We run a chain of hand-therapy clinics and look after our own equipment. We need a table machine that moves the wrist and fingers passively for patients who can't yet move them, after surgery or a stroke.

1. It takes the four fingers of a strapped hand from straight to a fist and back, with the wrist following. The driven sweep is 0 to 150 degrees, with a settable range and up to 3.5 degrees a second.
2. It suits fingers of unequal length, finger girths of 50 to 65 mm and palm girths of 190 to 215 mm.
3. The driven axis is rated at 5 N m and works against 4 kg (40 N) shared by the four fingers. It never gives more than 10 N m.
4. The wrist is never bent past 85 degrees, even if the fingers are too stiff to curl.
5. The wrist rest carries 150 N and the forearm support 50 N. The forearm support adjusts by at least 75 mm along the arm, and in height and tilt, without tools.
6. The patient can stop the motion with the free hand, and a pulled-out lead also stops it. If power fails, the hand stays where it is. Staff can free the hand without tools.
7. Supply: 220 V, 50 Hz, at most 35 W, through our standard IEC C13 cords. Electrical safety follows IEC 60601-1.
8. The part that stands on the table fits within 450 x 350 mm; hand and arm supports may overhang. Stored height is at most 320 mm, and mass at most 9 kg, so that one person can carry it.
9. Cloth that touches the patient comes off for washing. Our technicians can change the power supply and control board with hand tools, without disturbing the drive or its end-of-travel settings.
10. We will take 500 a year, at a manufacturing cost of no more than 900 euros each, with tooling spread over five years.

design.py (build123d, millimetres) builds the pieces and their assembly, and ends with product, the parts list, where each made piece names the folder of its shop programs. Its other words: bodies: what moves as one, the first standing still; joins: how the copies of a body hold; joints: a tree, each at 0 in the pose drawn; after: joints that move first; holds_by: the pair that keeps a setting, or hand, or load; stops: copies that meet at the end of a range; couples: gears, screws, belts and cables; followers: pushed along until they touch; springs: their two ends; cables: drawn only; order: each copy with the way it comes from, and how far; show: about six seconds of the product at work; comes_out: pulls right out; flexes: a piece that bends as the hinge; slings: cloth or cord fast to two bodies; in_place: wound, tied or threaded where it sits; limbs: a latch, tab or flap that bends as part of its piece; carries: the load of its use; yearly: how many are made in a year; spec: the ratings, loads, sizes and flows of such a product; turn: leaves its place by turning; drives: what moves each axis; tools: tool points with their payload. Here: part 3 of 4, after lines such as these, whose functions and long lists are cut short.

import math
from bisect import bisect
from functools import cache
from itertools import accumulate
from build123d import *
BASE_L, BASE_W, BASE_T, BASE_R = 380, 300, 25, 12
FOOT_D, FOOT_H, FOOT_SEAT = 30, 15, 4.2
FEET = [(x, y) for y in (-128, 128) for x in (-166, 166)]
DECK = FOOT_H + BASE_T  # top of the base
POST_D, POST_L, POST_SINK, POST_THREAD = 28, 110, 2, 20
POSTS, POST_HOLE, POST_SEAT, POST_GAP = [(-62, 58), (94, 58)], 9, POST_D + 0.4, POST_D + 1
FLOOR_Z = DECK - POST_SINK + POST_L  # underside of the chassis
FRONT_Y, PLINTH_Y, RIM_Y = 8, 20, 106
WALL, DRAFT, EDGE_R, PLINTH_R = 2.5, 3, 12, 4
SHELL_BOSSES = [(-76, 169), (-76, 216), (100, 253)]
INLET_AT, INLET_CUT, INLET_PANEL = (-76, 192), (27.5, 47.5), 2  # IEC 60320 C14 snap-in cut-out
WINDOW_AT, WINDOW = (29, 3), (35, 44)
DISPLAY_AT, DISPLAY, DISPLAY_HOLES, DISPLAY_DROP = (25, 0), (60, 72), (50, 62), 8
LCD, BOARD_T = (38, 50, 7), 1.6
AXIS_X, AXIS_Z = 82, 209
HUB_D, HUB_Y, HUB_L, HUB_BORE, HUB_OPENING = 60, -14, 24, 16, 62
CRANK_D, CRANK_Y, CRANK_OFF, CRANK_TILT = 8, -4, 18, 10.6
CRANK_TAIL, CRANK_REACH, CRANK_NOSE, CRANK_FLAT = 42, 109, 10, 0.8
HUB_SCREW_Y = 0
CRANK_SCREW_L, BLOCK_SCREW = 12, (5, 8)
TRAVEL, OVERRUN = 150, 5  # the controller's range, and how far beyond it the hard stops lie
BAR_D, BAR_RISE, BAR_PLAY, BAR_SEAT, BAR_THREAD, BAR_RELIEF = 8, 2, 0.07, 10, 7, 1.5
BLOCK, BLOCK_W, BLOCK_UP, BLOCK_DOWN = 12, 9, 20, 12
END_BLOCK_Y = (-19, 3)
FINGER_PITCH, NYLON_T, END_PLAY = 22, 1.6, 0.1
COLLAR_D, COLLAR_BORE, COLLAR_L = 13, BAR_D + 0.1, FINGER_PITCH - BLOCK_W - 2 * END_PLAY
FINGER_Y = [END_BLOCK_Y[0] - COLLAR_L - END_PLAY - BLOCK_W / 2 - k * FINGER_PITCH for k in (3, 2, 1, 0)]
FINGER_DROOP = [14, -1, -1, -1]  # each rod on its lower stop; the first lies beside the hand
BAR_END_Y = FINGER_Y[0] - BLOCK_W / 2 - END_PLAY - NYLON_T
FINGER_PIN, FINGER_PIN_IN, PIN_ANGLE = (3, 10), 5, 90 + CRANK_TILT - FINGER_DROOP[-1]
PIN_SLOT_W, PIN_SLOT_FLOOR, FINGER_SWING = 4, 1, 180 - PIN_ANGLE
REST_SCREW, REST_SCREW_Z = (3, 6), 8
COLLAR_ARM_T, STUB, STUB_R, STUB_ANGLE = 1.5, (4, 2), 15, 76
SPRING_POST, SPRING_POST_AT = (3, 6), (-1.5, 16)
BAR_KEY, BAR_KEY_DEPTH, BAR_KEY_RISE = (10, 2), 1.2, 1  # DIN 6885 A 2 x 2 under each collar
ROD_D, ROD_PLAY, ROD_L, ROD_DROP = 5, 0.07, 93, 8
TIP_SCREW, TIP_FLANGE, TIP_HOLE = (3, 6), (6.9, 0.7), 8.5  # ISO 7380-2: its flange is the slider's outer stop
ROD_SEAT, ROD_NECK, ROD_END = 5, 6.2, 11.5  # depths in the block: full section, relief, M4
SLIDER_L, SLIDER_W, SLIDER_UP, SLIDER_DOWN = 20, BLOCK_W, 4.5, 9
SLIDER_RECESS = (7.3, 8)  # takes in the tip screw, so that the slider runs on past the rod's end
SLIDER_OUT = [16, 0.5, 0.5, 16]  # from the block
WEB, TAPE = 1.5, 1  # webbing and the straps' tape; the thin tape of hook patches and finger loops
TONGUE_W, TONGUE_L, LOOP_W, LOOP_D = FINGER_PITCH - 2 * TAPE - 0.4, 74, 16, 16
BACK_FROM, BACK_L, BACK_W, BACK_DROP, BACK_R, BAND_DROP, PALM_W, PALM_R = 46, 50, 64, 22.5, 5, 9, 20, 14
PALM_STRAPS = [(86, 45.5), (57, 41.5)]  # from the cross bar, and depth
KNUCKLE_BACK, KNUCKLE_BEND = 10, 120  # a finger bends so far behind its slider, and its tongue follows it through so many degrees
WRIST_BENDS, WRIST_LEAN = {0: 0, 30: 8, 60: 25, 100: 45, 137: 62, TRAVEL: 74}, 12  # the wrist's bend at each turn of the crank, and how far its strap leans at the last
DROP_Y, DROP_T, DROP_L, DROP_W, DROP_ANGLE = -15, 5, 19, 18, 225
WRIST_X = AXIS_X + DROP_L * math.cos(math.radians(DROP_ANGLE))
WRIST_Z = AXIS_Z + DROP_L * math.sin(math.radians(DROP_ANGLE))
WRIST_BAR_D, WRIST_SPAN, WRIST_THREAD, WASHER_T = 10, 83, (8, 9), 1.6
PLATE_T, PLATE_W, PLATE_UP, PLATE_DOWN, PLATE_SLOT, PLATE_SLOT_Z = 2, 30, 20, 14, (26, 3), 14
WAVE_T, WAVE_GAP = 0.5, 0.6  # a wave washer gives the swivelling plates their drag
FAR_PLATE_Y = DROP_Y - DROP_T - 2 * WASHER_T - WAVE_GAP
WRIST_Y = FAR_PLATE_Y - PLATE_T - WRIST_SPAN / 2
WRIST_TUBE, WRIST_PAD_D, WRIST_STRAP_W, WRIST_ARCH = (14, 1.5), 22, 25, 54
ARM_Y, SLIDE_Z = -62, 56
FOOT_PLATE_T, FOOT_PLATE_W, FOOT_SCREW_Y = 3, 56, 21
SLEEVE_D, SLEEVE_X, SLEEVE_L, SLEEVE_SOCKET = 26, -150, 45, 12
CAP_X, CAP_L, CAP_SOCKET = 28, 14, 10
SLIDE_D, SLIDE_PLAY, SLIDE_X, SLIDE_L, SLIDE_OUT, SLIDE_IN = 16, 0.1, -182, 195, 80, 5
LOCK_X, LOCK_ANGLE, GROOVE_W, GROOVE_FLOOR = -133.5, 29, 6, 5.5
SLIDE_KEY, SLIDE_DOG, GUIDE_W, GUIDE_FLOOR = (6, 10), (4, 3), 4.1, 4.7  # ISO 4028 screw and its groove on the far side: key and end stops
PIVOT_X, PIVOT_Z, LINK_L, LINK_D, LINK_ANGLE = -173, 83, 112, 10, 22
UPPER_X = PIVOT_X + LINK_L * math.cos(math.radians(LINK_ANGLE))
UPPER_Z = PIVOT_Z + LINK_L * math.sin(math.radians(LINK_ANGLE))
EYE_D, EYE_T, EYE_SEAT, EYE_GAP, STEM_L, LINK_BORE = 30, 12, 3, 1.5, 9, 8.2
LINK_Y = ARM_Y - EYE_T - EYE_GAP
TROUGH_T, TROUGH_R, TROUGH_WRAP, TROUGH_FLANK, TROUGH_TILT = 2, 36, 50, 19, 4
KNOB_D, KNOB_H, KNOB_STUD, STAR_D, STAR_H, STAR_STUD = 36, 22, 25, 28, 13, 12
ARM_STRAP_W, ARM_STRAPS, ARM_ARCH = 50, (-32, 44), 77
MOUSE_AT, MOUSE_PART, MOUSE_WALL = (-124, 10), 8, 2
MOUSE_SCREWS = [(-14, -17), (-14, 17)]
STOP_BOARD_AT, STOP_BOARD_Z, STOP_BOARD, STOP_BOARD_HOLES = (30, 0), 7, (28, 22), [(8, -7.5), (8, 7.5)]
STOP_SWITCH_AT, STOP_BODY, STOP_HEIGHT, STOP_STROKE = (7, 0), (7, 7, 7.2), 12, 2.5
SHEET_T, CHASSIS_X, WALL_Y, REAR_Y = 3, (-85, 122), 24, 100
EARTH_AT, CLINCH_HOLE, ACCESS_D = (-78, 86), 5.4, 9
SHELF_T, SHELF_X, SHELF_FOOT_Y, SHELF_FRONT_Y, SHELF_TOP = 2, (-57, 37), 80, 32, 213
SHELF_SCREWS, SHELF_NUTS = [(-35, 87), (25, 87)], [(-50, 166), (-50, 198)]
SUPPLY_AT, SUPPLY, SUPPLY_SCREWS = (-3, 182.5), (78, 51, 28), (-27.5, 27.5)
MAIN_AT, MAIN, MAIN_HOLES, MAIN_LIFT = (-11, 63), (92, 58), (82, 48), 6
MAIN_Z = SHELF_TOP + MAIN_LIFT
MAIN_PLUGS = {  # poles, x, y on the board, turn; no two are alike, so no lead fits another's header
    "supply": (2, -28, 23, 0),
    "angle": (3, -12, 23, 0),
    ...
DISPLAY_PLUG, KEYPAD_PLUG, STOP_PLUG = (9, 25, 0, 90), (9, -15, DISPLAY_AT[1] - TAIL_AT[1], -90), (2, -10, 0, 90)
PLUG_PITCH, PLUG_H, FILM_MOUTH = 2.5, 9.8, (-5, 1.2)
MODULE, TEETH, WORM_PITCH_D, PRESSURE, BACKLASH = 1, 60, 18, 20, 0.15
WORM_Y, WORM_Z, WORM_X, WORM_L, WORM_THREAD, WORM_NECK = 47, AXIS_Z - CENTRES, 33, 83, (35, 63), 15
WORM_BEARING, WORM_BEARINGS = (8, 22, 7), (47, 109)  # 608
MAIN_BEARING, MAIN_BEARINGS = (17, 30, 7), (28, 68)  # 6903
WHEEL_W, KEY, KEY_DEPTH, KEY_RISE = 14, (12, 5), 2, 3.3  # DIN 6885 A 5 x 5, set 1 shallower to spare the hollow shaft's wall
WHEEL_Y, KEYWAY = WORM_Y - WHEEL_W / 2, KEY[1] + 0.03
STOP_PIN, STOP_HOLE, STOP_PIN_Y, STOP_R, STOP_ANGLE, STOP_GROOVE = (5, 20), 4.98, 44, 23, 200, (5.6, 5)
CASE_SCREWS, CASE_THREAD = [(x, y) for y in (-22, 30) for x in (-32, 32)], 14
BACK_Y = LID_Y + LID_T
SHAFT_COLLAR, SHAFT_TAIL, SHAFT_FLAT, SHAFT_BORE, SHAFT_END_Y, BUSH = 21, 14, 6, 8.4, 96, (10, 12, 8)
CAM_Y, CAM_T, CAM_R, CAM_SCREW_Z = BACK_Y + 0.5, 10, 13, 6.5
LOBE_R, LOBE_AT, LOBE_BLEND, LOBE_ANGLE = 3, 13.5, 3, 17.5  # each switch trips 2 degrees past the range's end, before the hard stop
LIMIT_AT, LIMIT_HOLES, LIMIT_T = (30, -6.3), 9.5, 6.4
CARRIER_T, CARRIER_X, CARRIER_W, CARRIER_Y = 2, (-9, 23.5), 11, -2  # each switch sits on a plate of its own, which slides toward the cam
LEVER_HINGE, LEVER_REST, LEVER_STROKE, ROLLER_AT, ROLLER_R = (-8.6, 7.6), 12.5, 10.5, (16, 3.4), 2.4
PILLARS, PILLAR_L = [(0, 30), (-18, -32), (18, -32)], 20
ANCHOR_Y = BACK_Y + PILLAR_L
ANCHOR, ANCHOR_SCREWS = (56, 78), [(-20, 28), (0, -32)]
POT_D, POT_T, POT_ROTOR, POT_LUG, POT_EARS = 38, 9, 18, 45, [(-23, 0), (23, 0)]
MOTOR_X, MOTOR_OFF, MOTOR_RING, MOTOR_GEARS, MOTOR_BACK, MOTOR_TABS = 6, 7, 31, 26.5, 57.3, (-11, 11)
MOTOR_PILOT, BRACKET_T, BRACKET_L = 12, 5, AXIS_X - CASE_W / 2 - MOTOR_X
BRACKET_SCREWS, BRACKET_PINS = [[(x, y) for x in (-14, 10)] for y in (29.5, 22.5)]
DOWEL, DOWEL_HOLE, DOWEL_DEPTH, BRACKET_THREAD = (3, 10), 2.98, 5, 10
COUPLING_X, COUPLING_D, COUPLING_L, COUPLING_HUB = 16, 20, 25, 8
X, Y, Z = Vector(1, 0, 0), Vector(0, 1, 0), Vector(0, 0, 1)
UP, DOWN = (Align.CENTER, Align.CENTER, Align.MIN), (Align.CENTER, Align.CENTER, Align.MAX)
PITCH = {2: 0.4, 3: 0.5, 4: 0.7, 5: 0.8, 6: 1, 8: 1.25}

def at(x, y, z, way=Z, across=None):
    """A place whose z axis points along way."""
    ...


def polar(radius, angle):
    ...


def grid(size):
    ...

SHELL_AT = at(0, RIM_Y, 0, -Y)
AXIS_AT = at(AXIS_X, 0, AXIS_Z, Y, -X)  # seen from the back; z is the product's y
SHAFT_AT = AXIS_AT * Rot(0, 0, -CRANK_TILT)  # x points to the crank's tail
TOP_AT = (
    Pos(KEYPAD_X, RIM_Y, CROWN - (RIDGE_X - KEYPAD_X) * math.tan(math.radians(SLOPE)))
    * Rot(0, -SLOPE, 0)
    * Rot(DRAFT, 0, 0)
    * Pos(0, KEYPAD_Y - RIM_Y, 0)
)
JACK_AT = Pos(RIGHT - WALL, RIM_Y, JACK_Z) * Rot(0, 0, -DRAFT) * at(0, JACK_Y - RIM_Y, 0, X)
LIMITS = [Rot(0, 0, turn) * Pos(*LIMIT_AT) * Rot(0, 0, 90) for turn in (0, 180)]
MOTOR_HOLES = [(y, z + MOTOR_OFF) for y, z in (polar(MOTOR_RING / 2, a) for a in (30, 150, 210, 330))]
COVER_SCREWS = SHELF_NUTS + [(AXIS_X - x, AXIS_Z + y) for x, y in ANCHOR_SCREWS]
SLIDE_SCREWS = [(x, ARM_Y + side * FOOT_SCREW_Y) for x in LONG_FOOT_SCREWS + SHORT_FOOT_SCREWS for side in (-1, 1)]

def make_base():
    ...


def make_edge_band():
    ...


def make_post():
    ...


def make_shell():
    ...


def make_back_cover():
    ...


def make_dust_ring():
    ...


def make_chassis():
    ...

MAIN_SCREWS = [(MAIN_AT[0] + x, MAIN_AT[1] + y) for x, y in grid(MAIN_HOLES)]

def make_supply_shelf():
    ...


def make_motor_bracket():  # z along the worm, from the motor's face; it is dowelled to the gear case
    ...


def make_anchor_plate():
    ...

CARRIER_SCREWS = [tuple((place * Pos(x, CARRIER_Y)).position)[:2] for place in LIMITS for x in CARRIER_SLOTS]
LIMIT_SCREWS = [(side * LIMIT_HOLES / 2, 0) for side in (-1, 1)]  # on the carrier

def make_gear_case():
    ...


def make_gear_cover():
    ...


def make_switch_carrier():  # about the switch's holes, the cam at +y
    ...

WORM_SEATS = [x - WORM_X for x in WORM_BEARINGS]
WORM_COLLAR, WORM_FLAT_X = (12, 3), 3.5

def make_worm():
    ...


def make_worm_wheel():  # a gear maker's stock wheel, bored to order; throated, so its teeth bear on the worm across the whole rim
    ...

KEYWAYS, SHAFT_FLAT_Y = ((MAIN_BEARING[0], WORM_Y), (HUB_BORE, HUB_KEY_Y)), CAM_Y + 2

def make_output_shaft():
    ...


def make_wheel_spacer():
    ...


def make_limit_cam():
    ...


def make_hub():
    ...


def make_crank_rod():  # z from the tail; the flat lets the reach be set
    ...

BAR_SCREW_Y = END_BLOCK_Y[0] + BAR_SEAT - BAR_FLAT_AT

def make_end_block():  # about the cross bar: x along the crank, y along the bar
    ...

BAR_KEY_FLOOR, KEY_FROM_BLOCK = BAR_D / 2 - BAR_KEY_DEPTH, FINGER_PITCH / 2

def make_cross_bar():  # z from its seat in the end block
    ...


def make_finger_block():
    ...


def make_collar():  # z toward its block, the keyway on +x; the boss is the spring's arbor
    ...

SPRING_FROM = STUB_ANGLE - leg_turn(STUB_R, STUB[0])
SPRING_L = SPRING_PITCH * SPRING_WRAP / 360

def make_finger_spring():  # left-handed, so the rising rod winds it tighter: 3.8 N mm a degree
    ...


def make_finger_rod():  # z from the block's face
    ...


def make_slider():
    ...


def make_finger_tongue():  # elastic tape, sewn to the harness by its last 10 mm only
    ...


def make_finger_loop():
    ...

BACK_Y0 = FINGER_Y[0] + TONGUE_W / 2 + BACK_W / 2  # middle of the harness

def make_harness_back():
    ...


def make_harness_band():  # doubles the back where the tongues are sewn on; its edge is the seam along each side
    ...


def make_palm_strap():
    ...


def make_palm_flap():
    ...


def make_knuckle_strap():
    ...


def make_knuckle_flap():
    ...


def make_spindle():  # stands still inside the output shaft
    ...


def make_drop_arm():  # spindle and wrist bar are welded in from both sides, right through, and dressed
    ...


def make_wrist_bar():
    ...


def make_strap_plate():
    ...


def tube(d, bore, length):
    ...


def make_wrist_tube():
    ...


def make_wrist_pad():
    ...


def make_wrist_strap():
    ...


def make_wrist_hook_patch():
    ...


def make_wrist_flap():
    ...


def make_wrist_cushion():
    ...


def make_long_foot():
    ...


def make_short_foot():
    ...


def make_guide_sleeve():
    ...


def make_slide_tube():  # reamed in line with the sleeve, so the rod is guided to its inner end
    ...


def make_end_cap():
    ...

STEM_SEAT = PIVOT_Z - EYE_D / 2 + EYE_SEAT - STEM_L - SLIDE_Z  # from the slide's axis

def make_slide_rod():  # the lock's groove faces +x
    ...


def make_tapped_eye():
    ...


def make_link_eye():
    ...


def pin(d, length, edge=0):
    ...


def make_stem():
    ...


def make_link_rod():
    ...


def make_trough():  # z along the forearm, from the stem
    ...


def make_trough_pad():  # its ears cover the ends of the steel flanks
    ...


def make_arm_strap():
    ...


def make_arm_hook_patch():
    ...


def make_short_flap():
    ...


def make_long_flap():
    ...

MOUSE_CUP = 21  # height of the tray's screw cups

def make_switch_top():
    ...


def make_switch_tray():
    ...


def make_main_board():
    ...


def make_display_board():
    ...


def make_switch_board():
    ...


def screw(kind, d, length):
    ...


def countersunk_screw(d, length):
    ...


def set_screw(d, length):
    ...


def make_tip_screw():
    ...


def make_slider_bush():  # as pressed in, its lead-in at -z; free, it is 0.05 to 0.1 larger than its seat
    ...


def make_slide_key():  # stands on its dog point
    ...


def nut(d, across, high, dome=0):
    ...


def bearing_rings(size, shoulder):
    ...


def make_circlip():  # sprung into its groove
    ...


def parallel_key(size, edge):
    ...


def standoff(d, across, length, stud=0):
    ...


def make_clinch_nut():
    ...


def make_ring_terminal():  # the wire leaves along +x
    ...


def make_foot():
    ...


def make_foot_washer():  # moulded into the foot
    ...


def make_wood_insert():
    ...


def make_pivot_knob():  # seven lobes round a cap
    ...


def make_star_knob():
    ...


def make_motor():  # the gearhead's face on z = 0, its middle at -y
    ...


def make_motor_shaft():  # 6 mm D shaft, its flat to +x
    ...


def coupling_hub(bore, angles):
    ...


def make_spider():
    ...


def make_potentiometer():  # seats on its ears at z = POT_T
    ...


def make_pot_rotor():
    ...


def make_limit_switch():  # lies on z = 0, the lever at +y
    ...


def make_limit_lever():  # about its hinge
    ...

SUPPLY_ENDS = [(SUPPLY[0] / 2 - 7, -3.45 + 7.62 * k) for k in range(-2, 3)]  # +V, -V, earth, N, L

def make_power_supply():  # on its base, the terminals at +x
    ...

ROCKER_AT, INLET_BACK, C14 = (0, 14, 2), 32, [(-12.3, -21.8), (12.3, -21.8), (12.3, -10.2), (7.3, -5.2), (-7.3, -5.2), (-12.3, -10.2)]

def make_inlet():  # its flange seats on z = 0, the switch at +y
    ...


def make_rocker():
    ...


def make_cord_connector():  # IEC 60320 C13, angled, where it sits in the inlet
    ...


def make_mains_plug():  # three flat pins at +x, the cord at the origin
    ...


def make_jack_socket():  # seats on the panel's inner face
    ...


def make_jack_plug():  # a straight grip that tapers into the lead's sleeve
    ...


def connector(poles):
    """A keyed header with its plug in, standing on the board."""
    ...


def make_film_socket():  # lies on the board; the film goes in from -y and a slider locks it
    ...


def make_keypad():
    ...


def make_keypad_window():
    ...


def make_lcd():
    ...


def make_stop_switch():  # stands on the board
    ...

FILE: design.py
def make_stop_plunger():
    foot = STOP_BODY[2] - 1.75
    with BuildPart() as plunger:
        with Locations((0, 0, foot)):
            Box(4, 4, 1, align=UP)
            Box(3, 3, STOP_HEIGHT - foot, align=UP)
        chamfer(plunger.faces().sort_by(Axis.Z)[-1].edges(), 0.3)
    return plunger.part


# ---------------------------------------------------------------- places

ON_EDGE = at(0, 0, 0, X, Y)
BAR_AT = Pos(AXIS_X, 0, AXIS_Z) * Rot(0, -CRANK_TILT, 0) * Pos(CRANK_REACH, 0, CRANK_OFF + BAR_RISE)
FINGER_AT = [Pos(BAR_AT.position + Y * y) * Rot(0, -droop, 0) for y, droop in zip(FINGER_Y, FINGER_DROOP)]
ROD_AT = [place * at(-BLOCK / 2, 0, -ROD_DROP, -X) for place in FINGER_AT]
COLLAR_AT = [place * at(0, BLOCK_W / 2 + END_PLAY + COLLAR_L, 0, -Y) * Rot(0, 0, PIN_ANGLE) for place in FINGER_AT]
SPRING_AT = [place * Location((0, 0, (COLLAR_ARM_T + COLLAR_L + END_PLAY - SPRING_L) / 2), SPRING_FROM - PIN_ANGLE) for place in COLLAR_AT]
PIN_AT = [place * Rot(0, 90 - PIN_ANGLE, 0) for place in FINGER_AT]  # z along the pin
PIN_LEAN = math.radians(PIN_ANGLE - 90)
REST_TIP = FINGER_PIN[0] / 2 / math.cos(PIN_LEAN) - (REST_SCREW_Z - 0.38 * REST_SCREW[0]) * math.tan(PIN_LEAN)  # the screw's point lies on the pin
SLIDER_AT = [place * Pos(-BLOCK / 2 - out - SLIDER_L / 2, 0, -ROD_DROP) for place, out in zip(FINGER_AT, SLIDER_OUT)]
KNUCKLES = [Vector(-min(BLOCK / 2 + out + SLIDER_L + KNUCKLE_BACK, BACK_FROM), 0, -ROD_DROP - SLIDER_DOWN - WEB - LOOP_D / 2) for out in SLIDER_OUT]  # from each rod's pivot; a short finger bends at the harness's edge
BACK_AT = FINGER_AT[1] * at(0, BACK_Y0 - FINGER_Y[1], -ROD_DROP - SLIDER_DOWN - 2 * WEB, X, Y)

WORM_AT = at(WORM_X, WORM_Y, WORM_Z, X, Z) * Rot(0, 0, TEETH * (-(270 + CRANK_TILT) % (360 / TEETH)))  # in mesh
MOTOR_AT = at(MOTOR_X, WORM_Y, WORM_Z, X, -Y)
BRACKET_AT = at(MOTOR_X, WORM_Y, WORM_Z, X, Y)
HUBS_AT = [WORM_AT * Pos(0, 0, COUPLING_X - WORM_X), WORM_AT * at(0, 0, COUPLING_HUB, -Z)]
CARRIER_AT = [AXIS_AT * Pos(0, 0, BACK_Y) * place for place in LIMITS]
SWITCH_AT = [place * Pos(0, 0, CARRIER_T) for place in CARRIER_AT]
POT_AT = AXIS_AT * Pos(0, 0, ANCHOR_Y - POT_T)
SUPPLY_PLACE = at(SUPPLY_AT[0], REAR_Y - SHELF_T, SUPPLY_AT[1], -Y, -X)
INLET_PLACE = at(INLET_AT[0], RIM_Y + WALL, INLET_AT[1], Y, -X)
MAIN_PLACE = Pos(*MAIN_AT, MAIN_Z)
DISPLAY_PLACE = TOP_AT * at(*DISPLAY_AT, -WALL - DISPLAY_DROP, -Z)
MOUSE_PLACE = Pos(*MOUSE_AT, DECK)
STOP_PLACE = MOUSE_PLACE * Pos(*STOP_BOARD_AT, STOP_BOARD_Z)
PLUG_AT = {name: MAIN_PLACE * Location((x, y, BOARD_T), turn) for name, (_, x, y, turn) in MAIN_PLUGS.items()}
for name, place, (_, x, y, turn) in (("link", DISPLAY_PLACE, DISPLAY_PLUG), ("keypad", DISPLAY_PLACE, KEYPAD_PLUG), ("stop", STOP_PLACE, STOP_PLUG)):
    PLUG_AT[name] = place * Location((x, y, BOARD_T), turn)
EARTH_TAGS = [Location((*EARTH_AT, FLOOR_Z + SHEET_T + 0.8 + (0.75 + 3.2) * k), turn) for k, turn in enumerate((-90, -25))]  # each under a nut of its own
JACK_PLUG_AT = JACK_AT * Pos(0, 0, 4.5)
MAINS_PLUG_AT = Pos(30, BASE_W / 2 + 24, 12)
WRIST_AT = at(WRIST_X, WRIST_Y, WRIST_Z, X, Y)
CREASE_AT = Pos(WRIST_X + WRIST_PAD_D / 2, WRIST_Y, WRIST_Z)  # the palm turns over the front of the wrist pad
LOCK_WAY, LINK_WAY = Vector(0, *polar(1, 180 - LOCK_ANGLE)), Vector(polar(1, LINK_ANGLE)[0], 0, polar(1, LINK_ANGLE)[1])
PIVOTS = [Vector(PIVOT_X, LINK_Y, PIVOT_Z), Vector(UPPER_X, LINK_Y, UPPER_Z)]
UPPER_AT = Pos(UPPER_X, ARM_Y, UPPER_Z) * Rot(0, -TROUGH_TILT, 0)
STEM_Z = EYE_D / 2 - EYE_SEAT
TROUGH_AT = UPPER_AT * at(0, 0, STEM_Z + STEM_L + TROUGH_R, X, Y)
LOCK_AT = at(*(Vector(LOCK_X, ARM_Y, SLIDE_Z) + LOCK_WAY * (GROOVE_FLOOR + STAR_STUD)), LOCK_WAY, X)


def lever_press():
    """How far the cam's lobe has turned the first limit switch's lever."""
    lobe = (LIMITS[0].inverse() * Pos(*polar(LOBE_AT, LOBE_ANGLE))).position - Vector(*LEVER_HINGE)
    arm, gap = math.hypot(*ROLLER_AT), LOBE_R + ROLLER_R
    roller = math.atan2(lobe.Y, lobe.X) - math.acos((arm**2 + lobe.length**2 - gap**2) / (2 * arm * lobe.length))
    return LEVER_REST - math.degrees(roller - math.atan2(ROLLER_AT[1], ROLLER_AT[0]))


LEVER_PRESS = [lever_press(), 0]
LEVER_AT = [place * Location((*LEVER_HINGE, LIMIT_T / 2), LEVER_REST - press) for place, press in zip(SWITCH_AT, LEVER_PRESS)]

if __name__ == "__main__":
    insert, foot, post, key, eye_tapped, eye_plain = make_wood_insert(), make_foot(), make_post(), parallel_key(KEY, 0.3), make_tapped_eye(), make_link_eye()
    block, rod, slider, tongue, loop, collar = make_finger_block(), make_finger_rod(), make_slider(), make_finger_tongue(), make_finger_loop(), make_collar()
    worm_inner, worm_outer = bearing_rings(WORM_BEARING, 12.5)
    main_inner, main_outer = bearing_rings(MAIN_BEARING, 21.2)
    switch, lever, clinch_nut, knob, stem, plate = make_limit_switch(), make_limit_lever(), make_clinch_nut(), make_pivot_knob(), make_stem(), make_strap_plate()
    pillar, spacer, clinch_standoff = standoff(4, 7, PILLAR_L, 8), standoff(3, 5.5, DISPLAY_DROP), tube(4.2, 3, SHELF_T + MAIN_LIFT)
    foot_washer, base_washer, wrist_washer, nylon = make_foot_washer(), tube(24, 8.4, 2), tube(18, 10.5, WASHER_T), tube(12, 8.2, NYLON_T)
    arm_strap, arm_patch, carrier, tag, two_pole = make_arm_strap(), make_arm_hook_patch(), make_switch_carrier(), make_ring_terminal(), connector(2)
    spring, spring_post, finger_pin, rest_screw, tip_screw = make_finger_spring(), pin(*SPRING_POST, 0.3), pin(*FINGER_PIN, 0.3), set_screw(*REST_SCREW), make_tip_screw()
    display_screw, hub_grub, nine_pole = countersunk_screw(3, 6), set_screw(4, 6), connector(9)
    bar_key, dowel, earth_nut, slider_bush = parallel_key(BAR_KEY, 0.2), pin(*DOWEL, 0.3), nut(4, 7, 3.2), make_slider_bush()
    assembly = Compound(children=[
        Pos(0, 0, FOOT_H) * make_base(),  # Base-1
        Pos(0, 0, FOOT_H + BASE_T / 2) * make_edge_band(),  # Edge band-1
        *[at(x, y, FOOT_H, -Z) * insert for x, y in FEET],  # Foot insert
        *[Pos(x, y, FOOT_H) * foot for x, y in FEET],  # Foot
        *[Pos(x, y, FOOT_H) * foot_washer for x, y in FEET],  # Foot washer
        *[at(x, y, FOOT_H - FOOT_SEAT, -Z) * screw("ISO4762", 5, 16) for x, y in FEET],  # Foot screw
        *[Pos(x, y, DECK) * insert for x, y in SLIDE_SCREWS],  # Slide insert
        *[Pos(x, y, DECK - POST_SINK) * post for x, y in POSTS],  # Post
        *[at(x, y, FOOT_H, -Z) * base_washer for x, y in POSTS],  # Base washer
        *[at(x, y, FOOT_H - 2, -Z) * screw("ISO4762", 8, 40) for x, y in POSTS],  # Base bolt
        *[Pos(x, y, FLOOR_Z + SHEET_T) * screw("ISO7380", 8, 20) for x, y in POSTS],  # Post screw
        ON_EDGE * make_chassis(),  # Chassis-1
        Pos(*EARTH_AT, FLOOR_Z) * pin(4, 15),  # Earth stud-1
        Pos(*EARTH_AT, FLOOR_Z + SHEET_T) * tube(8, 4.3, 0.8),  # Toothed washer-1
        *[place * tag for place in EARTH_TAGS],  # Earth tag
        *[place * Pos(0, 0, 0.75) * earth_nut for place in EARTH_TAGS],  # Earth nut
        AXIS_AT * make_gear_case(),  # Gear case-1
        AXIS_AT * make_gear_cover(),  # Gear cover-1
        *[AXIS_AT * at(x, y, WALL_Y, -Z) * screw("ISO4762", 5, 12) for x, y in CASE_SCREWS],  # Case screw
        *[AXIS_AT * Pos(x, y, BACK_Y) * screw("ISO4762", 5, 25) for x, y in CASE_SCREWS],  # Gear cover screw
        WORM_AT * make_worm(),  # Worm-1
        *[WORM_AT * Pos(0, 0, z) * worm_inner for z in WORM_SEATS],  # Worm bearing inner ring
        *[WORM_AT * Pos(0, 0, z) * worm_outer for z in WORM_SEATS],  # Worm bearing outer ring
        at(WORM_BEARINGS[0], WORM_Y, WORM_Z, -X) * make_circlip(),  # Circlip-1
        SHAFT_AT * make_output_shaft(),  # Output shaft-1
        SHAFT_AT * Pos(0, 0, WORM_Y) * make_worm_wheel(),  # Worm wheel-1
        *[SHAFT_AT * at(d / 2 - KEY_DEPTH, 0, y, X, Z) * key for d, y in KEYWAYS],  # Key
        SHAFT_AT * Pos(*polar(STOP_R, STOP_ANGLE), STOP_PIN_Y) * pin(*STOP_PIN, 0.5),  # Stop pin-1
        SHAFT_AT * Pos(0, 0, WHEEL_Y + WHEEL_W) * make_wheel_spacer(),  # Wheel spacer-1
        *[AXIS_AT * Pos(0, 0, y) * main_inner for y in MAIN_BEARINGS],  # Shaft bearing inner ring
        *[AXIS_AT * Pos(0, 0, y) * main_outer for y in MAIN_BEARINGS],  # Shaft bearing outer ring
        SHAFT_AT * Pos(0, 0, HUB_Y) * tube(BUSH[1], BUSH[0], BUSH[2]),  # Spindle bush-1
        SHAFT_AT * Pos(0, 0, CAM_Y) * make_limit_cam(),  # Limit cam-1
        SHAFT_AT * at(SHAFT_FLAT + 6, 0, CAM_Y + CAM_SCREW_Z, X) * set_screw(3, 6),  # Cam screw-1
        *[place * carrier for place in CARRIER_AT],  # Switch carrier
        *[AXIS_AT * Pos(x, y, BACK_Y + CARRIER_T) * screw("ISO7045", 3, 8) for x, y in CARRIER_SCREWS],  # Carrier screw
        *[place * switch for place in SWITCH_AT],  # Limit switch
        *[place * lever for place in LEVER_AT],  # Limit lever
        *[place * Pos(x, y, LIMIT_T) * screw("ISO7045", 2, 8) for place in SWITCH_AT for x, y in LIMIT_SCREWS],  # Limit screw
        *[AXIS_AT * Pos(x, y, BACK_Y) * pillar for x, y in PILLARS],  # Pillar
        POT_AT * make_potentiometer(),  # Potentiometer-1
        SHAFT_AT * Pos(0, 0, ANCHOR_Y - POT_T) * make_pot_rotor(),  # Potentiometer rotor-1
        AXIS_AT * Pos(0, 0, ANCHOR_Y) * make_anchor_plate(),  # Anchor plate-1
        *[AXIS_AT * at(x, y, ANCHOR_Y, -Z) * clinch_nut for x, y in ANCHOR_SCREWS],  # Anchor nut
        *[AXIS_AT * Pos(x, y, REAR_Y) * screw("ISO7045", 3, 6) for x, y in POT_EARS],  # Potentiometer screw
        *[AXIS_AT * Pos(x, y, REAR_Y) * screw("ISO7045", 4, 8) for x, y in PILLARS],  # Anchor screw
        MOTOR_AT * make_motor(),  # Gear motor-1
        WORM_AT * Pos(0, 0, MOTOR_X - WORM_X) * make_motor_shaft(),  # Motor shaft-1
        BRACKET_AT * make_motor_bracket(),  # Motor bracket-1
        *[BRACKET_AT * Pos(x, y, BRACKET_L + DOWEL_DEPTH - DOWEL[1]) * dowel for x, y in BRACKET_PINS],  # Bracket pin
        *[BRACKET_AT * Pos(x, y, BRACKET_T) * screw("ISO4762", 3, 8) for x, y in MOTOR_HOLES],  # Motor screw
        *[BRACKET_AT * at(x, y, 0, -Z) * screw("ISO4762", 4, 45) for x, y in BRACKET_SCREWS],  # Bracket screw
        HUBS_AT[0] * coupling_hub(6, (0, 180)),  # Motor hub-1
        HUBS_AT[0] * Pos(0, 0, COUPLING_HUB) * make_spider(),  # Spider-1
        HUBS_AT[1] * coupling_hub(8, (90, 270)),  # Worm hub-1
        *[place * at(flat + 6, 0, COUPLING_HUB / 2, X) * hub_grub for place, flat in zip(HUBS_AT, (2.5, WORM_FLAT_X))],  # Coupling screw
        ON_EDGE * make_supply_shelf(),  # Supply shelf-1
        *[Pos(x, y, FLOOR_Z + SHEET_T + SHELF_T) * clinch_nut for x, y in SHELF_SCREWS],  # Shelf nut
        *[at(x, REAR_Y - SHELF_T, z, -Y) * clinch_nut for x, z in SHELF_NUTS],  # Cover nut
        *[at(x, y, FLOOR_Z, -Z) * screw("ISO7380", 4, 8) for x, y in SHELF_SCREWS],  # Shelf screw
        *[Pos(x, y, SHELF_TOP - SHELF_T) * clinch_standoff for x, y in MAIN_SCREWS],  # Board standoff
        SUPPLY_PLACE * make_power_supply(),  # Power supply-1
        *[SUPPLY_PLACE * at(x, 0, -SHELF_T, -Z) * screw("ISO7045", 3, 4) for x in SUPPLY_SCREWS],  # Supply screw
        MAIN_PLACE * make_main_board(),  # Main board-1
        *[Pos(x, y, MAIN_Z + BOARD_T) * screw("ISO7045", 3, 6) for x, y in MAIN_SCREWS],  # Main board screw
        PLUG_AT["supply"] * two_pole,  # Supply plug-1
        PLUG_AT["motor"] * connector(6),  # Motor plug-1
        PLUG_AT["hand switch"] * connector(5),  # Hand switch plug-1
        PLUG_AT["limit"] * connector(4),  # Limit plug-1
        PLUG_AT["angle"] * connector(3),  # Angle plug-1
        PLUG_AT["display"] * nine_pole,  # Display plug-1
        SHELL_AT * make_shell(),  # Shell-1
        *[at(x, WALL_Y + SHEET_T, z, Y) * screw("TAPPING", 3.5, 13) for x, z in SHELL_BOSSES],  # Shell screw
        TOP_AT * make_keypad(),  # Keypad-1
        TOP_AT * Pos(*WINDOW_AT) * make_keypad_window(),  # Keypad window-1
        *[DISPLAY_PLACE * Pos(x, y, -DISPLAY_DROP) * spacer for x, y in grid(DISPLAY_HOLES)],  # Display standoff
        *[DISPLAY_PLACE * at(x, y, -DISPLAY_DROP - WALL, -Z) * display_screw for x, y in grid(DISPLAY_HOLES)],  # Standoff screw
        DISPLAY_PLACE * make_display_board(),  # Display board-1
        *[DISPLAY_PLACE * Pos(x, y, BOARD_T) * screw("ISO7045", 3, 5) for x, y in grid(DISPLAY_HOLES)],  # Display screw
        TOP_AT * Pos(*WINDOW_AT, -WALL - DISPLAY_DROP) * make_lcd(),  # LCD-1
        PLUG_AT["link"] * nine_pole,  # Link plug-1
        PLUG_AT["keypad"] * make_film_socket(),  # Keypad plug-1
        JACK_AT * make_jack_socket(),  # Jack socket-1
        JACK_AT * Pos(0, 0, WALL) * nut(6, 8, 1.8),  # Jack nut-1
        JACK_PLUG_AT * make_jack_plug(),  # Jack plug-1
        SHELL_AT * make_back_cover(),  # Back cover-1
        *[at(x, REAR_Y + WALL, z, Y) * screw("ISO7045", 4, 8) for x, z in COVER_SCREWS],  # Back cover screw
        INLET_PLACE * make_inlet(),  # Mains inlet-1
        INLET_PLACE * Pos(*ROCKER_AT) * Rot(0, -9, 0) * make_rocker(),  # Mains rocker-1
        INLET_PLACE * make_cord_connector(),  # Cord connector-1
        MAINS_PLUG_AT * make_mains_plug(),  # Mains plug-1
        at(AXIS_X, FRONT_Y, AXIS_Z, -Y) * make_dust_ring(),  # Dust ring-1
        SHAFT_AT * make_hub(),  # Hub-1
        SHAFT_AT * at(HUB_BORE / 2 - KEY_DEPTH + KEY[1] + 16, 0, HUB_SCREW_Y, X) * set_screw(5, 16),  # Hub screw-1
        SHAFT_AT * at(0, CRANK_OFF + CRANK_D / 2 - CRANK_FLAT + CRANK_SCREW_L, CRANK_Y, Y) * screw("ISO4762", 5, CRANK_SCREW_L),  # Crank screw-1
        SHAFT_AT * at(CRANK_TAIL, CRANK_OFF, CRANK_Y, -X, Y) * make_crank_rod(),  # Crank rod-1
        BAR_AT * make_end_block(),  # End block-1
        BAR_AT * at(0, CRANK_Y, CRANK_FLAT - CRANK_D / 2 - BAR_RISE - BLOCK_SCREW[1], -Z) * screw("ISO4762", *BLOCK_SCREW),  # Block screw-1
        BAR_AT * Pos(0, BAR_SCREW_Y, BAR_D / 2 - CRANK_FLAT + 20) * screw("ISO4762", 5, 20),  # Bar screw-1
        BAR_AT * at(0, END_BLOCK_Y[0] + BAR_SEAT, 0, -Y, Z) * make_cross_bar(),  # Cross bar-1
        *[place * at(0, KEY_FROM_BLOCK, BAR_KEY_FLOOR, Z, Y) * bar_key for place in PIN_AT],  # Bar key
        *[place * Pos(0, 0, BAR_D / 2 - FINGER_PIN_IN) * finger_pin for place in PIN_AT],  # Finger pin
        *[place * collar for place in COLLAR_AT],  # Collar
        *[place * spring for place in SPRING_AT],  # Finger spring
        BAR_AT * at(0, BAR_END_Y, 0, Y) * nylon,  # Thrust washer-1
        BAR_AT * at(0, BAR_END_Y, 0, -Y) * nut(6, 10, 4.8, 12),  # Bar nut-1
        *[place * block for place in FINGER_AT],  # Finger block
        *[place * at(SPRING_POST_AT[0], PIN_SLOT_W / 2, SPRING_POST_AT[1], Y) * spring_post for place in FINGER_AT],  # Spring post
        *[place * at(REST_TIP + REST_SCREW[1], 0, REST_SCREW_Z, X) * rest_screw for place in FINGER_AT],  # Rest screw
        *[place * rod for place in ROD_AT],  # Finger rod
        *[place * Pos(0, 0, ROD_L) * tip_screw for place in ROD_AT],  # Tip screw
        *[place * slider for place in SLIDER_AT],  # Slider
        *[place * at(SLIDER_RECESS[1] - SLIDER_L / 2, 0, 0, -X) * slider_bush for place in SLIDER_AT],  # Slider bush
        *[place * Pos(0, 0, -SLIDER_DOWN) * tongue for place in SLIDER_AT],  # Finger tongue
        *[place * at(0, 0, -SLIDER_DOWN - WEB, X, Y) * loop for place in SLIDER_AT],  # Finger loop
        BACK_AT * Pos(0, 0, -BACK_FROM - BACK_L / 2) * make_harness_back(),  # Harness back-1
        BACK_AT * Pos(0, 0, -BACK_FROM - BACK_L / 2) * make_harness_band(),  # Harness band-1
        BACK_AT * Pos(0, 0, -PALM_STRAPS[0][0]) * make_palm_strap(),  # Palm strap-1
        BACK_AT * Pos(0, 0, -PALM_STRAPS[0][0]) * make_palm_flap(),  # Palm flap-1
        BACK_AT * Pos(0, 0, -PALM_STRAPS[1][0]) * make_knuckle_strap(),  # Knuckle strap-1
        BACK_AT * Pos(0, 0, -PALM_STRAPS[1][0]) * make_knuckle_flap(),  # Knuckle flap-1
        AXIS_AT * Pos(0, 0, DROP_Y - DROP_T) * make_spindle(),  # Spindle-1
        AXIS_AT * Pos(0, 0, REAR_Y) * tube(12, 4.3, 1),  # Spindle washer-1
        AXIS_AT * Pos(0, 0, REAR_Y + 1) * screw("ISO4762", 4, 10),  # Spindle screw-1
        at(AXIS_X, DROP_Y, AXIS_Z, -Y) * Rot(0, 0, DROP_ANGLE) * make_drop_arm(),  # Drop arm-1
        at(WRIST_X, DROP_Y, WRIST_Z, -Y) * make_wrist_bar(),  # Wrist bar-1
        *[at(WRIST_X, DROP_Y - DROP_T - k * WASHER_T, WRIST_Z, -Y) * wrist_washer for k in (0, 1)],  # Wrist washer
        at(WRIST_X, FAR_PLATE_Y, WRIST_Z, Y) * tube(18, 10.5, WAVE_T),  # Wave washer-1
        *[at(WRIST_X, FAR_PLATE_Y - k * (WRIST_SPAN + PLATE_T), WRIST_Z, -Y) * plate for k in (0, 1)],  # Strap plate
        at(WRIST_X, WRIST_Y + WRIST_SPAN / 2, WRIST_Z, -Y) * make_wrist_tube(),  # Wrist tube-1
        at(WRIST_X, WRIST_Y + (WRIST_SPAN - 1) / 2, WRIST_Z, -Y) * make_wrist_pad(),  # Wrist pad-1
        at(WRIST_X, WRIST_Y - WRIST_SPAN / 2 - PLATE_T, WRIST_Z, -Y) * nut(8, 13, 6.4, 16),  # Wrist nut-1
        WRIST_AT * make_wrist_strap(),  # Wrist strap-1
        WRIST_AT * make_wrist_hook_patch(),  # Wrist hook patch-1
        WRIST_AT * make_wrist_flap(),  # Wrist flap-1
        WRIST_AT * make_wrist_cushion(),  # Wrist cushion-1
        Pos(0, ARM_Y, DECK) * make_long_foot(),  # Long foot-1
        Pos(0, ARM_Y, DECK) * make_short_foot(),  # Short foot-1
        *[Pos(x, y, DECK + FOOT_PLATE_T) * screw("ISO7380", 5, 12) for x, y in SLIDE_SCREWS],  # Slide screw
        at(SLEEVE_X, ARM_Y, SLIDE_Z, X, LOCK_WAY) * make_guide_sleeve(),  # Guide sleeve-1
        at(SLEEVE_X + SLEEVE_L - SLEEVE_SOCKET, ARM_Y, SLIDE_Z, X) * make_slide_tube(),  # Slide tube-1
        at(CAP_X, ARM_Y, SLIDE_Z, X) * make_end_cap(),  # End cap-1
        at(SLIDE_X, ARM_Y, SLIDE_Z, X, LOCK_WAY) * make_slide_rod(),  # Slide rod-1
        LOCK_AT * make_star_knob(),  # Slide knob-1
        at(LOCK_X, ARM_Y + SLIDE_D / 2 - SLIDE_DOG[1], SLIDE_Z, Y) * make_slide_key(),  # Slide key-1
        *[place * stem for place in (Pos(PIVOT_X, ARM_Y, SLIDE_Z + STEM_SEAT), UPPER_AT * Pos(0, 0, STEM_Z))],  # Stem
        *[place * eye_tapped for place in (at(PIVOT_X, ARM_Y, PIVOT_Z, -Y, -Z), UPPER_AT * at(0, 0, 0, -Y, Z))],  # Tapped eye
        *[at(*pivot, Y, LINK_WAY * side) * eye_plain for pivot, side in zip(PIVOTS, (1, -1))],  # Link eye
        at(*(PIVOTS[0] + LINK_WAY * STEM_Z), LINK_WAY) * make_link_rod(),  # Link rod-1
        *[at(*(pivot - Y * EYE_T / 2), -Y) * knob for pivot in PIVOTS],  # Pivot knob
        TROUGH_AT * make_trough(),  # Trough-1
        TROUGH_AT * make_trough_pad(),  # Trough pad-1
        *[TROUGH_AT * Pos(0, 0, x) * arm_strap for x in ARM_STRAPS],  # Arm strap
        *[TROUGH_AT * Pos(0, 0, x) * arm_patch for x in ARM_STRAPS],  # Arm hook patch
        TROUGH_AT * Pos(0, 0, ARM_STRAPS[0]) * make_short_flap(),  # Short flap-1
        TROUGH_AT * Pos(0, 0, ARM_STRAPS[1]) * make_long_flap(),  # Long flap-1
        MOUSE_PLACE * make_switch_tray(),  # Switch tray-1
        MOUSE_PLACE * make_switch_top(),  # Switch top-1
        *[MOUSE_PLACE * at(x, y, MOUSE_CUP - MOUSE_WALL, -Z) * screw("TAPPING", 2.9, 9.5) for x, y in MOUSE_SCREWS],  # Tray screw
        STOP_PLACE * make_switch_board(),  # Switch board-1
        *[STOP_PLACE * Pos(x, y, BOARD_T) * screw("TAPPING", 2.2, 6.5) for x, y in STOP_BOARD_HOLES],  # Switch board screw
        PLUG_AT["stop"] * two_pole,  # Stop plug-1
        STOP_PLACE * Pos(*STOP_SWITCH_AT, BOARD_T) * make_stop_switch(),  # Stop switch-1
        STOP_PLACE * Pos(*STOP_SWITCH_AT, BOARD_T) * make_stop_plunger(),  # Stop plunger-1
    ])


# ---------------------------------------------------------------- the product


def xyz(point):
    return [round(v, 3) for v in point]


def on(place, *point):
    return (place * Pos(*point)).position


def way(place, axis=Z):
    return xyz(on(place, *axis) - place.position)


def each(name, count):
    return [f"{name}-{k + 1}" for k in range(count)]


def made(name, material, finish, **more):
    return {name: {"folder": name.lower().replace(" ", "_"), "material": material, "finish": finish, **more}}

def unit(name, material, finish, grams, **more):
    return {"bought": name, "material": material, "finish": finish, "grams": grams, **more}


def thread(d, start, end, male=False, pitch=None):
    return {"male": male, "d": d, "pitch": pitch or PITCH[d], "from": xyz(start), "to": xyz(end)}


def put(copies, side, travel=30, **more):
    return {"put": [copies] if isinstance(copies, str) else copies, "from": xyz(side), "travel": travel, **more}


def first(*copies):
    return {"put": list(copies)}


def group(name, *steps):
    return {"group": name, "steps": list(steps)}


def lead(d, finish, *corners):
    """A cable along corners, which are rounded to three and a half diameters."""
    points, through = [Vector(*c) for c in corners], []
    legs = [(b - a).normalized() for a, b in zip(points, points[1:])]
    for point, before, after in zip(points[1:], legs, legs[1:]):
        cut = 3.5 * d * math.tan(math.radians(before.get_angle(after)) / 2)
        through += [(point - before * cut, before), (point + after * cut, after)]
    return {"d": d, "finish": finish, "through": [["frame", xyz(p), xyz(w)] for p, w in [(points[0], legs[0]), *through, (points[-1], legs[-1])]]}


def into(plug, pole, z):
    """The last two corners of a wire that comes down from z into a plug."""
    end = on(PLUG_AT[plug], (pole - (PLUGS[plug] - 1) / 2) * PLUG_PITCH, 0, PLUG_H)
    return (end.X, end.Y, z), end


def tab(spot, out=0):
    return on(INLET_PLACE, *spot, -INLET_BACK - out)


def terminal(k, out=0):
    return on(SUPPLY_PLACE, SUPPLY_ENDS[k][0] + 2.7 + out, SUPPLY_ENDS[k][1], SUPPLY[2] - 11.7)


STEEL, STRONG, TOUGH = "mild steel S235", "structural steel S355", "alloy steel 42CrMo4"  # the last is bought quenched and tempered
STAINLESS, ALUMINIUM, CLOTH = "stainless steel 304", "aluminium 6061-T6", "#2b2a2a fabric"
MOTOR, COUPLING = "gear motor 37 mm, 24 V, 35 rpm, 0.7 N m", "jaw coupling 20 x 25, bores 6 and 8, 3 N m"
LIMIT, STOP = "roller lever microswitch 20 x 10, 5 A 250 V, solder tags", "PCB latching push switch 7 x 7, momentary version"
POT, INLET = "hollow-shaft potentiometer 10 k, conductive plastic, 38 x 9, 14 mm D bore", "IEC appliance inlet with switch and two fuses, C14, 10 A, snap-in, 2 mm"
KEYS, JACK, FOOT = "membrane keypad 114 x 78, 8 keys, window, 9-way film tail 10 wide", "audio jack socket 3.5 mm, stereo, panel", "rubber foot 30 x 15, screw hole M5, 21 kg"
INSERT = unit("screw-in insert for wood, M5 x 10, 10 mm outer thread", "zinc alloy", "zinc", 1, threads=[thread(5, (0, 0, -10), (0, 0, -3.5)), thread(10, (0, 0, 0), (0, 0, -10), True, -3)])
HUB_THREAD = [thread(4, (3, 0, COUPLING_HUB / 2), (COUPLING_D / 2, 0, COUPLING_HUB / 2))]
PLUGS = {name: plug[0] for name, plug in {**MAIN_PLUGS, "link": DISPLAY_PLUG, "stop": STOP_PLUG}.items()}
MAIN_PLUG_COPIES = [f"{name.capitalize()} plug-1" for name in MAIN_PLUGS]
STANDARD = {
    "ISO4762 M3x8": ["Motor screw"], "ISO4762 M4x10": ["Spindle screw"], "ISO4762 M4x45": ["Bracket screw"],
    "ISO4762 M5x12": ["Case screw"], "ISO4762 M5x16": ["Foot screw"], "ISO4762 M5x25": ["Gear cover screw"], "ISO4762 M8x40": ["Base bolt"],
    "ISO7380 M4x8": ["Shelf screw"], "ISO7380 M8x20": ["Post screw"], "ISO10642 M3x6": ["Standoff screw"],
    "ISO7045 M2x8": ["Limit screw"], "ISO7045 M3x4": ["Supply screw"], "ISO7045 M3x5": ["Display screw"],
    "ISO7045 M3x6": ["Potentiometer screw", "Main board screw"], "ISO7045 M3x8": ["Carrier screw"], "ISO7045 M4x8": ["Anchor screw", "Back cover screw"],
    "ISO4026 M3x6": ["Cam screw"], "ISO4026 M4x6": ["Coupling screw"], "ISO4026 M5x16": ["Hub screw"],
    "TAPPING 3.5x13": ["Shell screw"], "TAPPING 2.9x9.5": ["Tray screw"], "TAPPING 2.2x6.5": ["Switch board screw"],
    "ISO4032 M4": ["Earth nut"], "DIN1587 M6": ["Bar nut"], "DIN1587 M8": ["Wrist nut"],
    "CLINCH M4": ["Shelf nut", "Cover nut", "Anchor nut"], "STANDOFF M3x8": ["Board standoff"], "STUD M4x15": ["Earth stud"], "ISO2338 3x6": ["Spring post"],
    "BEARING 608": ["Worm bearing inner ring", "Worm bearing outer ring"], "BEARING 6903": ["Shaft bearing inner ring", "Shaft bearing outer ring"],
}
FINGERS, LIFT = (1, 2, 3, 4), PITCH[8] / 2  # half a turn of a pivot's knob frees its teeth
KNOB_OUT = 360 * (KNOB_STUD - EYE_T - EYE_GAP) / PITCH[8]
SLIDER_TRAVEL = ROD_L - SLIDER_L + SLIDER_RECESS[1]
UP_TOP, OUT_JACK = way(TOP_AT), way(JACK_AT)
ALONG_CRANK, ABOVE_CRANK, WORM_FLAT = Vector(way(BAR_AT, X)), Vector(way(BAR_AT)), Vector(way(WORM_AT, X))
ROD_UP = round(FINGER_SWING, 1)


def swing(place, angle):
    return Pos(place.position) * Rot(0, angle, 0) * Pos(-place.position)


def grip(crank):
    """The strapped hand's pose at this turn of the crank: the wrist bends, and each finger curls, lifts its rod and draws its slider out."""
    wrist = WRIST_BENDS[crank]
    pose = {"crank": crank, "wrist rest": WRIST_LEAN * crank / TRAVEL}
    for k, place, knuckle in zip(FINGERS, FINGER_AT, KNUCKLES):
        moved = on(place.inverse() * swing(AXIS_AT, -crank) * swing(CREASE_AT, wrist) * place, *knuckle)
        along = math.sqrt(moved.length**2 - knuckle.Z**2)
        pose[f"finger {k}"] = math.degrees(math.atan2(moved.Z, -moved.X) - math.atan2(knuckle.Z, along))
        pose[f"slider {k}"] = along + knuckle.X
    pose["knuckles"] = crank + pose["finger 2"] - wrist
    return {joint: round(value, 1) for joint, value in pose.items()}


STROKE = [*WRIST_BENDS, *list(WRIST_BENDS)[-2::-1]]
HARNESS = ["Harness back-1", "Harness band-1", "Palm strap-1", "Knuckle strap-1", "Palm flap-1", "Knuckle flap-1"]

product = {
    "name": "Wrist and finger CPM machine",
    "yearly": 500,
    "pieces": {
        **made("Base", "MDF", "#2a2826 paint"),
        **made("Edge band", "aluminium 5052-H32", "#ddd6d8 paint"),
        **made("Post", ALUMINIUM, "black paint"),
        **made("Shell", "ABS V0", "white plastic"),
        **made("Back cover", "ABS V0", "white plastic"),
        **made("Dust ring", "felt", "black felt"),
        **made("Chassis", "mild steel S235", "zinc steel"),
        **made("Supply shelf", "steel DC01", "zinc steel"),
        **made("Motor bracket", ALUMINIUM, "aluminium"),
        **made("Anchor plate", "steel DC01", "zinc steel"),
        **made("Gear case", ALUMINIUM, "aluminium"),
        **made("Gear cover", ALUMINIUM, "aluminium"),
        **made("Worm", "steel C45", "steel"),
        **made("Output shaft", "steel C45", "steel"),
        **made("Wheel spacer", "free-cutting steel 11SMnPb30", "steel"),
        **made("Limit cam", "acetal (POM)", "white plastic"),
        **made("Switch carrier", "steel DC01", "zinc steel"),
        **made("Hub", ALUMINIUM, "aluminium"),
        **made("Crank rod", TOUGH, "chrome"),
        **made("End block", ALUMINIUM, "aluminium"),
        **made("Cross bar", TOUGH, "chrome"),
        **made("Collar", ALUMINIUM, "aluminium"),
        **made("Finger block", ALUMINIUM, "aluminium", threads=[thread(4, (ROD_SEAT - BLOCK / 2, 0, -ROD_DROP), (BLOCK / 2, 0, -ROD_DROP))]),
        **made("Finger spring", "spring steel", "nickel"),
        **made("Finger rod", TOUGH, "chrome", threads=[thread(4, (0, 0, -ROD_NECK), (0, 0, -ROD_END), True)]),
        **made("Slider", ALUMINIUM, "aluminium"),
        # No hooks face the skin: every flap is soft loop tape, and closes on hooks that point outward
        **{name: piece for part in ("Finger tongue", "Finger loop", "Harness back", "Harness band", "Palm strap", "Palm flap", "Knuckle strap", "Knuckle flap",
                                    "Wrist strap", "Wrist hook patch", "Wrist flap", "Wrist cushion", "Arm strap", "Arm hook patch", "Short flap", "Long flap")
           for name, piece in made(part, "fabric", CLOTH).items()},
        **{name: piece for part in ("Strap plate", "Wrist tube") for name, piece in made(part, STAINLESS, "stainless steel").items()},
        **made("Wrist pad", "foam", "black foam"),
        **{name: piece for part in ("Long foot", "Short foot", "Guide sleeve", "Slide tube", "End cap", "Slide rod")
           for name, piece in made(part, STEEL, "chrome").items()},
        **{name: piece for part in ("Spindle", "Drop arm", "Wrist bar", "Stem", "Tapped eye", "Link eye", "Link rod") for name, piece in made(part, STRONG, "chrome").items()},
        **made("Trough", STRONG, "black paint"),
        **made("Trough pad", "foam", "black foam"),
        **made("Switch top", "ABS", "white plastic"),
        **made("Switch tray", "ABS", "white plastic"),
        **{name: piece for part in ("Main board", "Display board", "Switch board") for name, piece in made(part, "FR4", "green").items()},
        **{name: {"bought": size} for size, names in STANDARD.items() for name in names},
        **{name: {"bought": size, "finish": "stainless steel"} for name, size in (("Slide screw", "ISO7380 M5x12"), ("Crank screw", "ISO4762 M5x12"), ("Block screw", "ISO4762 M5x8"), ("Bar screw", "ISO4762 M5x20"))},
        "Foot insert": INSERT,
        "Slide insert": INSERT,
        "Foot": unit(FOOT, "rubber", "black rubber", 9.9),
        "Foot washer": unit(FOOT, "zinc steel", "zinc steel", 0.8),
        "Base washer": unit("large or penny washer ISO7093 M8, 24 x 2, zinc steel", "mild steel", "zinc steel", 6.2),
        "Spindle washer": unit("large or penny washer ISO7093 M4, 12 x 1, zinc steel", "mild steel", "zinc steel", 0.8),
        "Wrist washer": unit("small washer ISO7092 M10, 18 x 1.6, zinc steel", "mild steel", "zinc steel", 2.1),
        "Wave washer": unit("wave washer for a 10 mm shaft, 18 x 0.5", "spring steel", "zinc steel", 0.7),
        "Toothed washer": unit("toothed lock washer DIN 6798 M4", "spring steel", "zinc steel", 0.2),
        "Thrust washer": unit("plastic washer 8.2 x 12 x 1.6, nylon", "pa66", "white nylon", 0.1),
        "Earth tag": unit("insulated crimp ring terminal for M4, 1.5 mm2", "copper, tinned", "tin", 0.6),
        "Circlip": unit("bore circlip DIN 472 22 x 1, groove 23 x 1.1", "spring steel", "blackened spring steel", 1, flexible=True),
        "Key": unit("parallel key DIN6885 A 5 x 5 x 12, steel C45", "steel C45", "bright steel", 2.1),
        "Worm wheel": unit("throated worm wheel, module 1, 60 teeth, for a single-start right-hand worm of 18, bore 17 with keyway 3.3 deep and pin hole", "phosphor bronze", "bronze", 304),
        "Bar key": unit("parallel key DIN6885 A 2 x 2 x 10, steel C45", "steel C45", "bright steel", 0.3),
        "Bracket pin": unit("hardened dowel pin 3 m6 x 10, steel, ISO 8734", "steel, hardened", "steel", 0.55),
        "Spindle bush": unit("wrapped composite bush 10 x 12 x 8", "mild steel strip with sintered bronze and PTFE lining", "tin-plated steel", 2.1),
        "Slider bush": unit("plain sleeve bush 5 x 7 x 10, self-lubricating plastic, ISO 3547-1", "pom, PTFE-filled", "white plastic", 0.28),
        "Stop pin": unit("hardened dowel pin 5 m6 x 20, steel, ISO 8734", "steel, hardened", "steel", 3.1),
        "Finger pin": unit("hardened dowel pin 3 m6 x 10, steel, ISO 8734", "steel, hardened", "steel", 0.55),
        "Rest screw": unit("set screw ISO 4026 M3 x 6 with a locking patch, DIN 267-28", "steel, 45H", "zinc steel", 0.25, threads=[thread(3, (0, 0, 0), (0, 0, -REST_SCREW[1]), True)]),
        "Tip screw": unit("flanged button head screw ISO 7380-2 M3 x 6, stainless", STAINLESS, "stainless steel", 0.6, threads=[thread(3, (0, 0, 0), (0, 0, -TIP_SCREW[1]), True)]),
        "Slide key": unit("set screw with dog point ISO 4028 M6 x 10", "steel, 45H", "zinc steel", 1.4, threads=[thread(6, (0, 0, SLIDE_DOG[1]), (0, 0, SLIDE_KEY[1]), True)]),
        "Pillar": unit("male-female hexagon standoff M4 x 20 + 8, 7 across flats, brass", "brass", "brass", 7.2, threads=[thread(4, (0, 0, -1.05), (0, 0, -8), True), thread(4, (0, 0, 20), (0, 0, 12))]),
        "Display standoff": unit("hexagon standoff M3 x 8, female-female, 5.5 across flats, brass", "brass", "brass", 1.4, threads=[thread(3, (0, 0, 0), (0, 0, 4)), thread(3, (0, 0, 8), (0, 0, 4))]),
        "Pivot knob": unit("lobed clamping knob 36, M8x25 stud", "pa6", "black plastic", 28, threads=[thread(8, (0, 0, 0), (0, 0, -KNOB_STUD), True)]),
        "Slide knob": unit("star knob 28, M5x12 stud", "pa6", "black plastic", 8, threads=[thread(5, (0, 0, 0), (0, 0, -STAR_STUD), True)]),
        "Gear motor": unit(MOTOR, "steel", "zinc steel", 163, threads=[thread(3, (y, -z, 0), (y, -z, -3.5)) for y, z in MOTOR_HOLES]),
        "Motor shaft": unit(MOTOR, "steel", "steel", 7),
        "Motor hub": unit(COUPLING, "aluminium", "aluminium", 7.5, threads=HUB_THREAD),
        "Spider": unit(COUPLING, "TPU", "red rubber", 1.5),
        "Worm hub": unit(COUPLING, "aluminium", "aluminium", 7, threads=HUB_THREAD),
        "Limit switch": unit(LIMIT, "pbt", "black plastic", 1.6),
        "Limit lever": unit(LIMIT, "stainless steel 301", "stainless steel", 0.25),
        "Potentiometer": unit(POT, "pbt", "blue plastic", 16, threads=[thread(3, (x, y, POT_T), (x, y, POT_T - 4)) for x, y in POT_EARS]),
        "Potentiometer rotor": unit(POT, "pbt", "black plastic", 2),
        "Power supply": unit("enclosed medical power supply 24 V 25 W, 1.1 A, IEC 60601-1, 2 MOPP, earth leakage 0.15 mA, 78 x 51 x 28", "aluminium", "aluminium", 170, threads=[thread(3, (x, 0, 0), (x, 0, 2.5)) for x in SUPPLY_SCREWS]),
        "Mains inlet": unit(INLET, "pa6", "black plastic", 27),
        "Mains rocker": unit(INLET, "pc", "red plastic", 1.5),
        "Cord connector": unit("IEC C13 connector, angled, 10 A 250 V, moulded on the mains cord", "pvc", "black plastic", 28),
        "Mains plug": unit("three-pin mains plug 10 A 250 V, moulded on a cord 3 x 0.75 mm2", "pvc", "black plastic", 35),
        "Jack socket": unit(JACK, "pa6, glass-filled", "black plastic", 1.2, threads=[thread(6, (0, 0, 0), (0, 0, 4.5), True, 0.5)]),
        "Jack nut": unit("panel nut M6 x 0.5, 8 across flats", "brass, nickel-plated", "nickel", 0.4, threads=[thread(6, (0, 0, 0), (0, 0, 1.8), False, 0.5)]),
        "Jack plug": unit("jack plug 3.5 mm, straight, moulded on a two-core lead", "pvc", "black plastic", 3),
        "Keypad": unit(KEYS, "PET", "#8fd3bd plastic", 9),
        "Keypad window": unit(KEYS, "PET", "#55585c plastic", 1.5),
        "LCD": unit("colour LCD module 1.8 inch, SPI, 5 V 50 mA, 38 x 50", "glass", "dark grey plastic", 14),
        "Stop switch": unit(STOP, "pa66", "black plastic", 0.62),
        "Stop plunger": unit(STOP, "pom", "white plastic", 0.08),
        "Keypad plug": unit("ZIF socket for flat film, 9 ways, 1 mm pitch, side entry", "pa66", "white plastic", 0.4),
        **{f"{name.capitalize()} plug": unit(f"JST XH connector, {poles} poles, 3 A, header with plug", "pa66", "white plastic", 0.3 * poles) for name, poles in PLUGS.items()},
    },
    "bodies": {
        "frame": ["Base-1"],
        "crank": ["Output shaft-1", "Worm wheel-1", *each("Key", 2), "Stop pin-1", "Wheel spacer-1", *each("Shaft bearing inner ring", 2), "Spindle bush-1", "Limit cam-1", "Cam screw-1",
                  "Potentiometer rotor-1", "Hub-1", "Hub screw-1", "Crank screw-1", "Crank rod-1", "End block-1", "Block screw-1", "Bar screw-1", "Cross bar-1", *each("Collar", 4),
                  *each("Bar key", 4), *each("Finger pin", 4), *each("Finger spring", 4), "Thrust washer-1", "Bar nut-1"],
        "worm": ["Worm-1", *each("Worm bearing inner ring", 2), "Motor shaft-1", "Motor hub-1", "Spider-1", "Worm hub-1", *each("Coupling screw", 2)],
        **{f"finger {k}": [f"{name}-{k}" for name in ("Finger block", "Spring post", "Rest screw", "Finger rod", "Tip screw")] for k in FINGERS},
        **{f"slider {k}": [f"{name}-{k}" for name in ("Slider", "Slider bush", "Finger tongue", "Finger loop")] for k in FINGERS},
        "palm": HARNESS,
        "wrist rest": [*each("Strap plate", 2), "Wrist tube-1", "Wrist pad-1", "Wrist strap-1", "Wrist hook patch-1", "Wrist flap-1", "Wrist cushion-1"],
        "slide": ["Slide rod-1", "Stem-1", "Tapped eye-1"],
        "link": ["Link rod-1", *each("Link eye", 2)],
        "trough": ["Trough-1", "Stem-2", "Tapped eye-2", "Trough pad-1", *each("Arm strap", 2), *each("Arm hook patch", 2), "Short flap-1", "Long flap-1"],
        "slide knob": ["Slide knob-1"],
        "lower knob": ["Pivot knob-1"],
        "upper knob": ["Pivot knob-2"],
        "open lever": ["Limit lever-1"],
        "shut lever": ["Limit lever-2"],
        "rocker": ["Mains rocker-1"],
        "plunger": ["Stop plunger-1"],
    },
    "joins": [
        ["Edge band-1", "Base-1", "glue"], ["Dust ring-1", "Shell-1", "glue"], ["Keypad-1", "Shell-1", "glue"], ["Trough pad-1", "Trough-1", "glue"], ["Wrist pad-1", "Wrist tube-1", "glue"],
        ["Earth stud-1", "Chassis-1", "press"], ["Stop pin-1", "Worm wheel-1", "press"], ["Spindle bush-1", "Output shaft-1", "press"],
        *[[copy, "Supply shelf-1", "press"] for copy in each("Shelf nut", 2) + each("Cover nut", 2) + each("Board standoff", 4)],
        *[[f"{name}-{k}", seat, "press"] for name, seat in (("Bracket pin", "Gear case-1"), ("Anchor nut", "Anchor plate-1")) for k in (1, 2)],
        *[join for k in FINGERS for join in ([f"Finger pin-{k}", "Cross bar-1", "press"], [f"Spring post-{k}", f"Finger block-{k}", "press"])],
        *[[f"Slider bush-{k}", f"Slider-{k}", "press"] for k in FINGERS],
        *[[copy, "Worm-1", "press"] for copy in each("Worm bearing inner ring", 2)],
        *[[copy, "Output shaft-1", "press"] for copy in each("Shaft bearing inner ring", 2)],
        ["Mains inlet-1", "Back cover-1", "snap"],
        ["Cord connector-1", "Mains inlet-1", "press"], ["Jack plug-1", "Jack socket-1", "press"],  # held by spring contacts, and pulled out by hand
        # Only a connector's header is soldered; its plug, drawn in one with it, pulls out
        *[[copy, "Main board-1", "solder"] for copy in MAIN_PLUG_COPIES],
        *[[copy, "Display board-1", "solder"] for copy in ("LCD-1", "Link plug-1", "Keypad plug-1")],
        *[[copy, "Switch board-1", "solder"] for copy in ("Stop switch-1", "Stop plug-1")],
        ["Switch tray-1", "Base-1", "rests"],
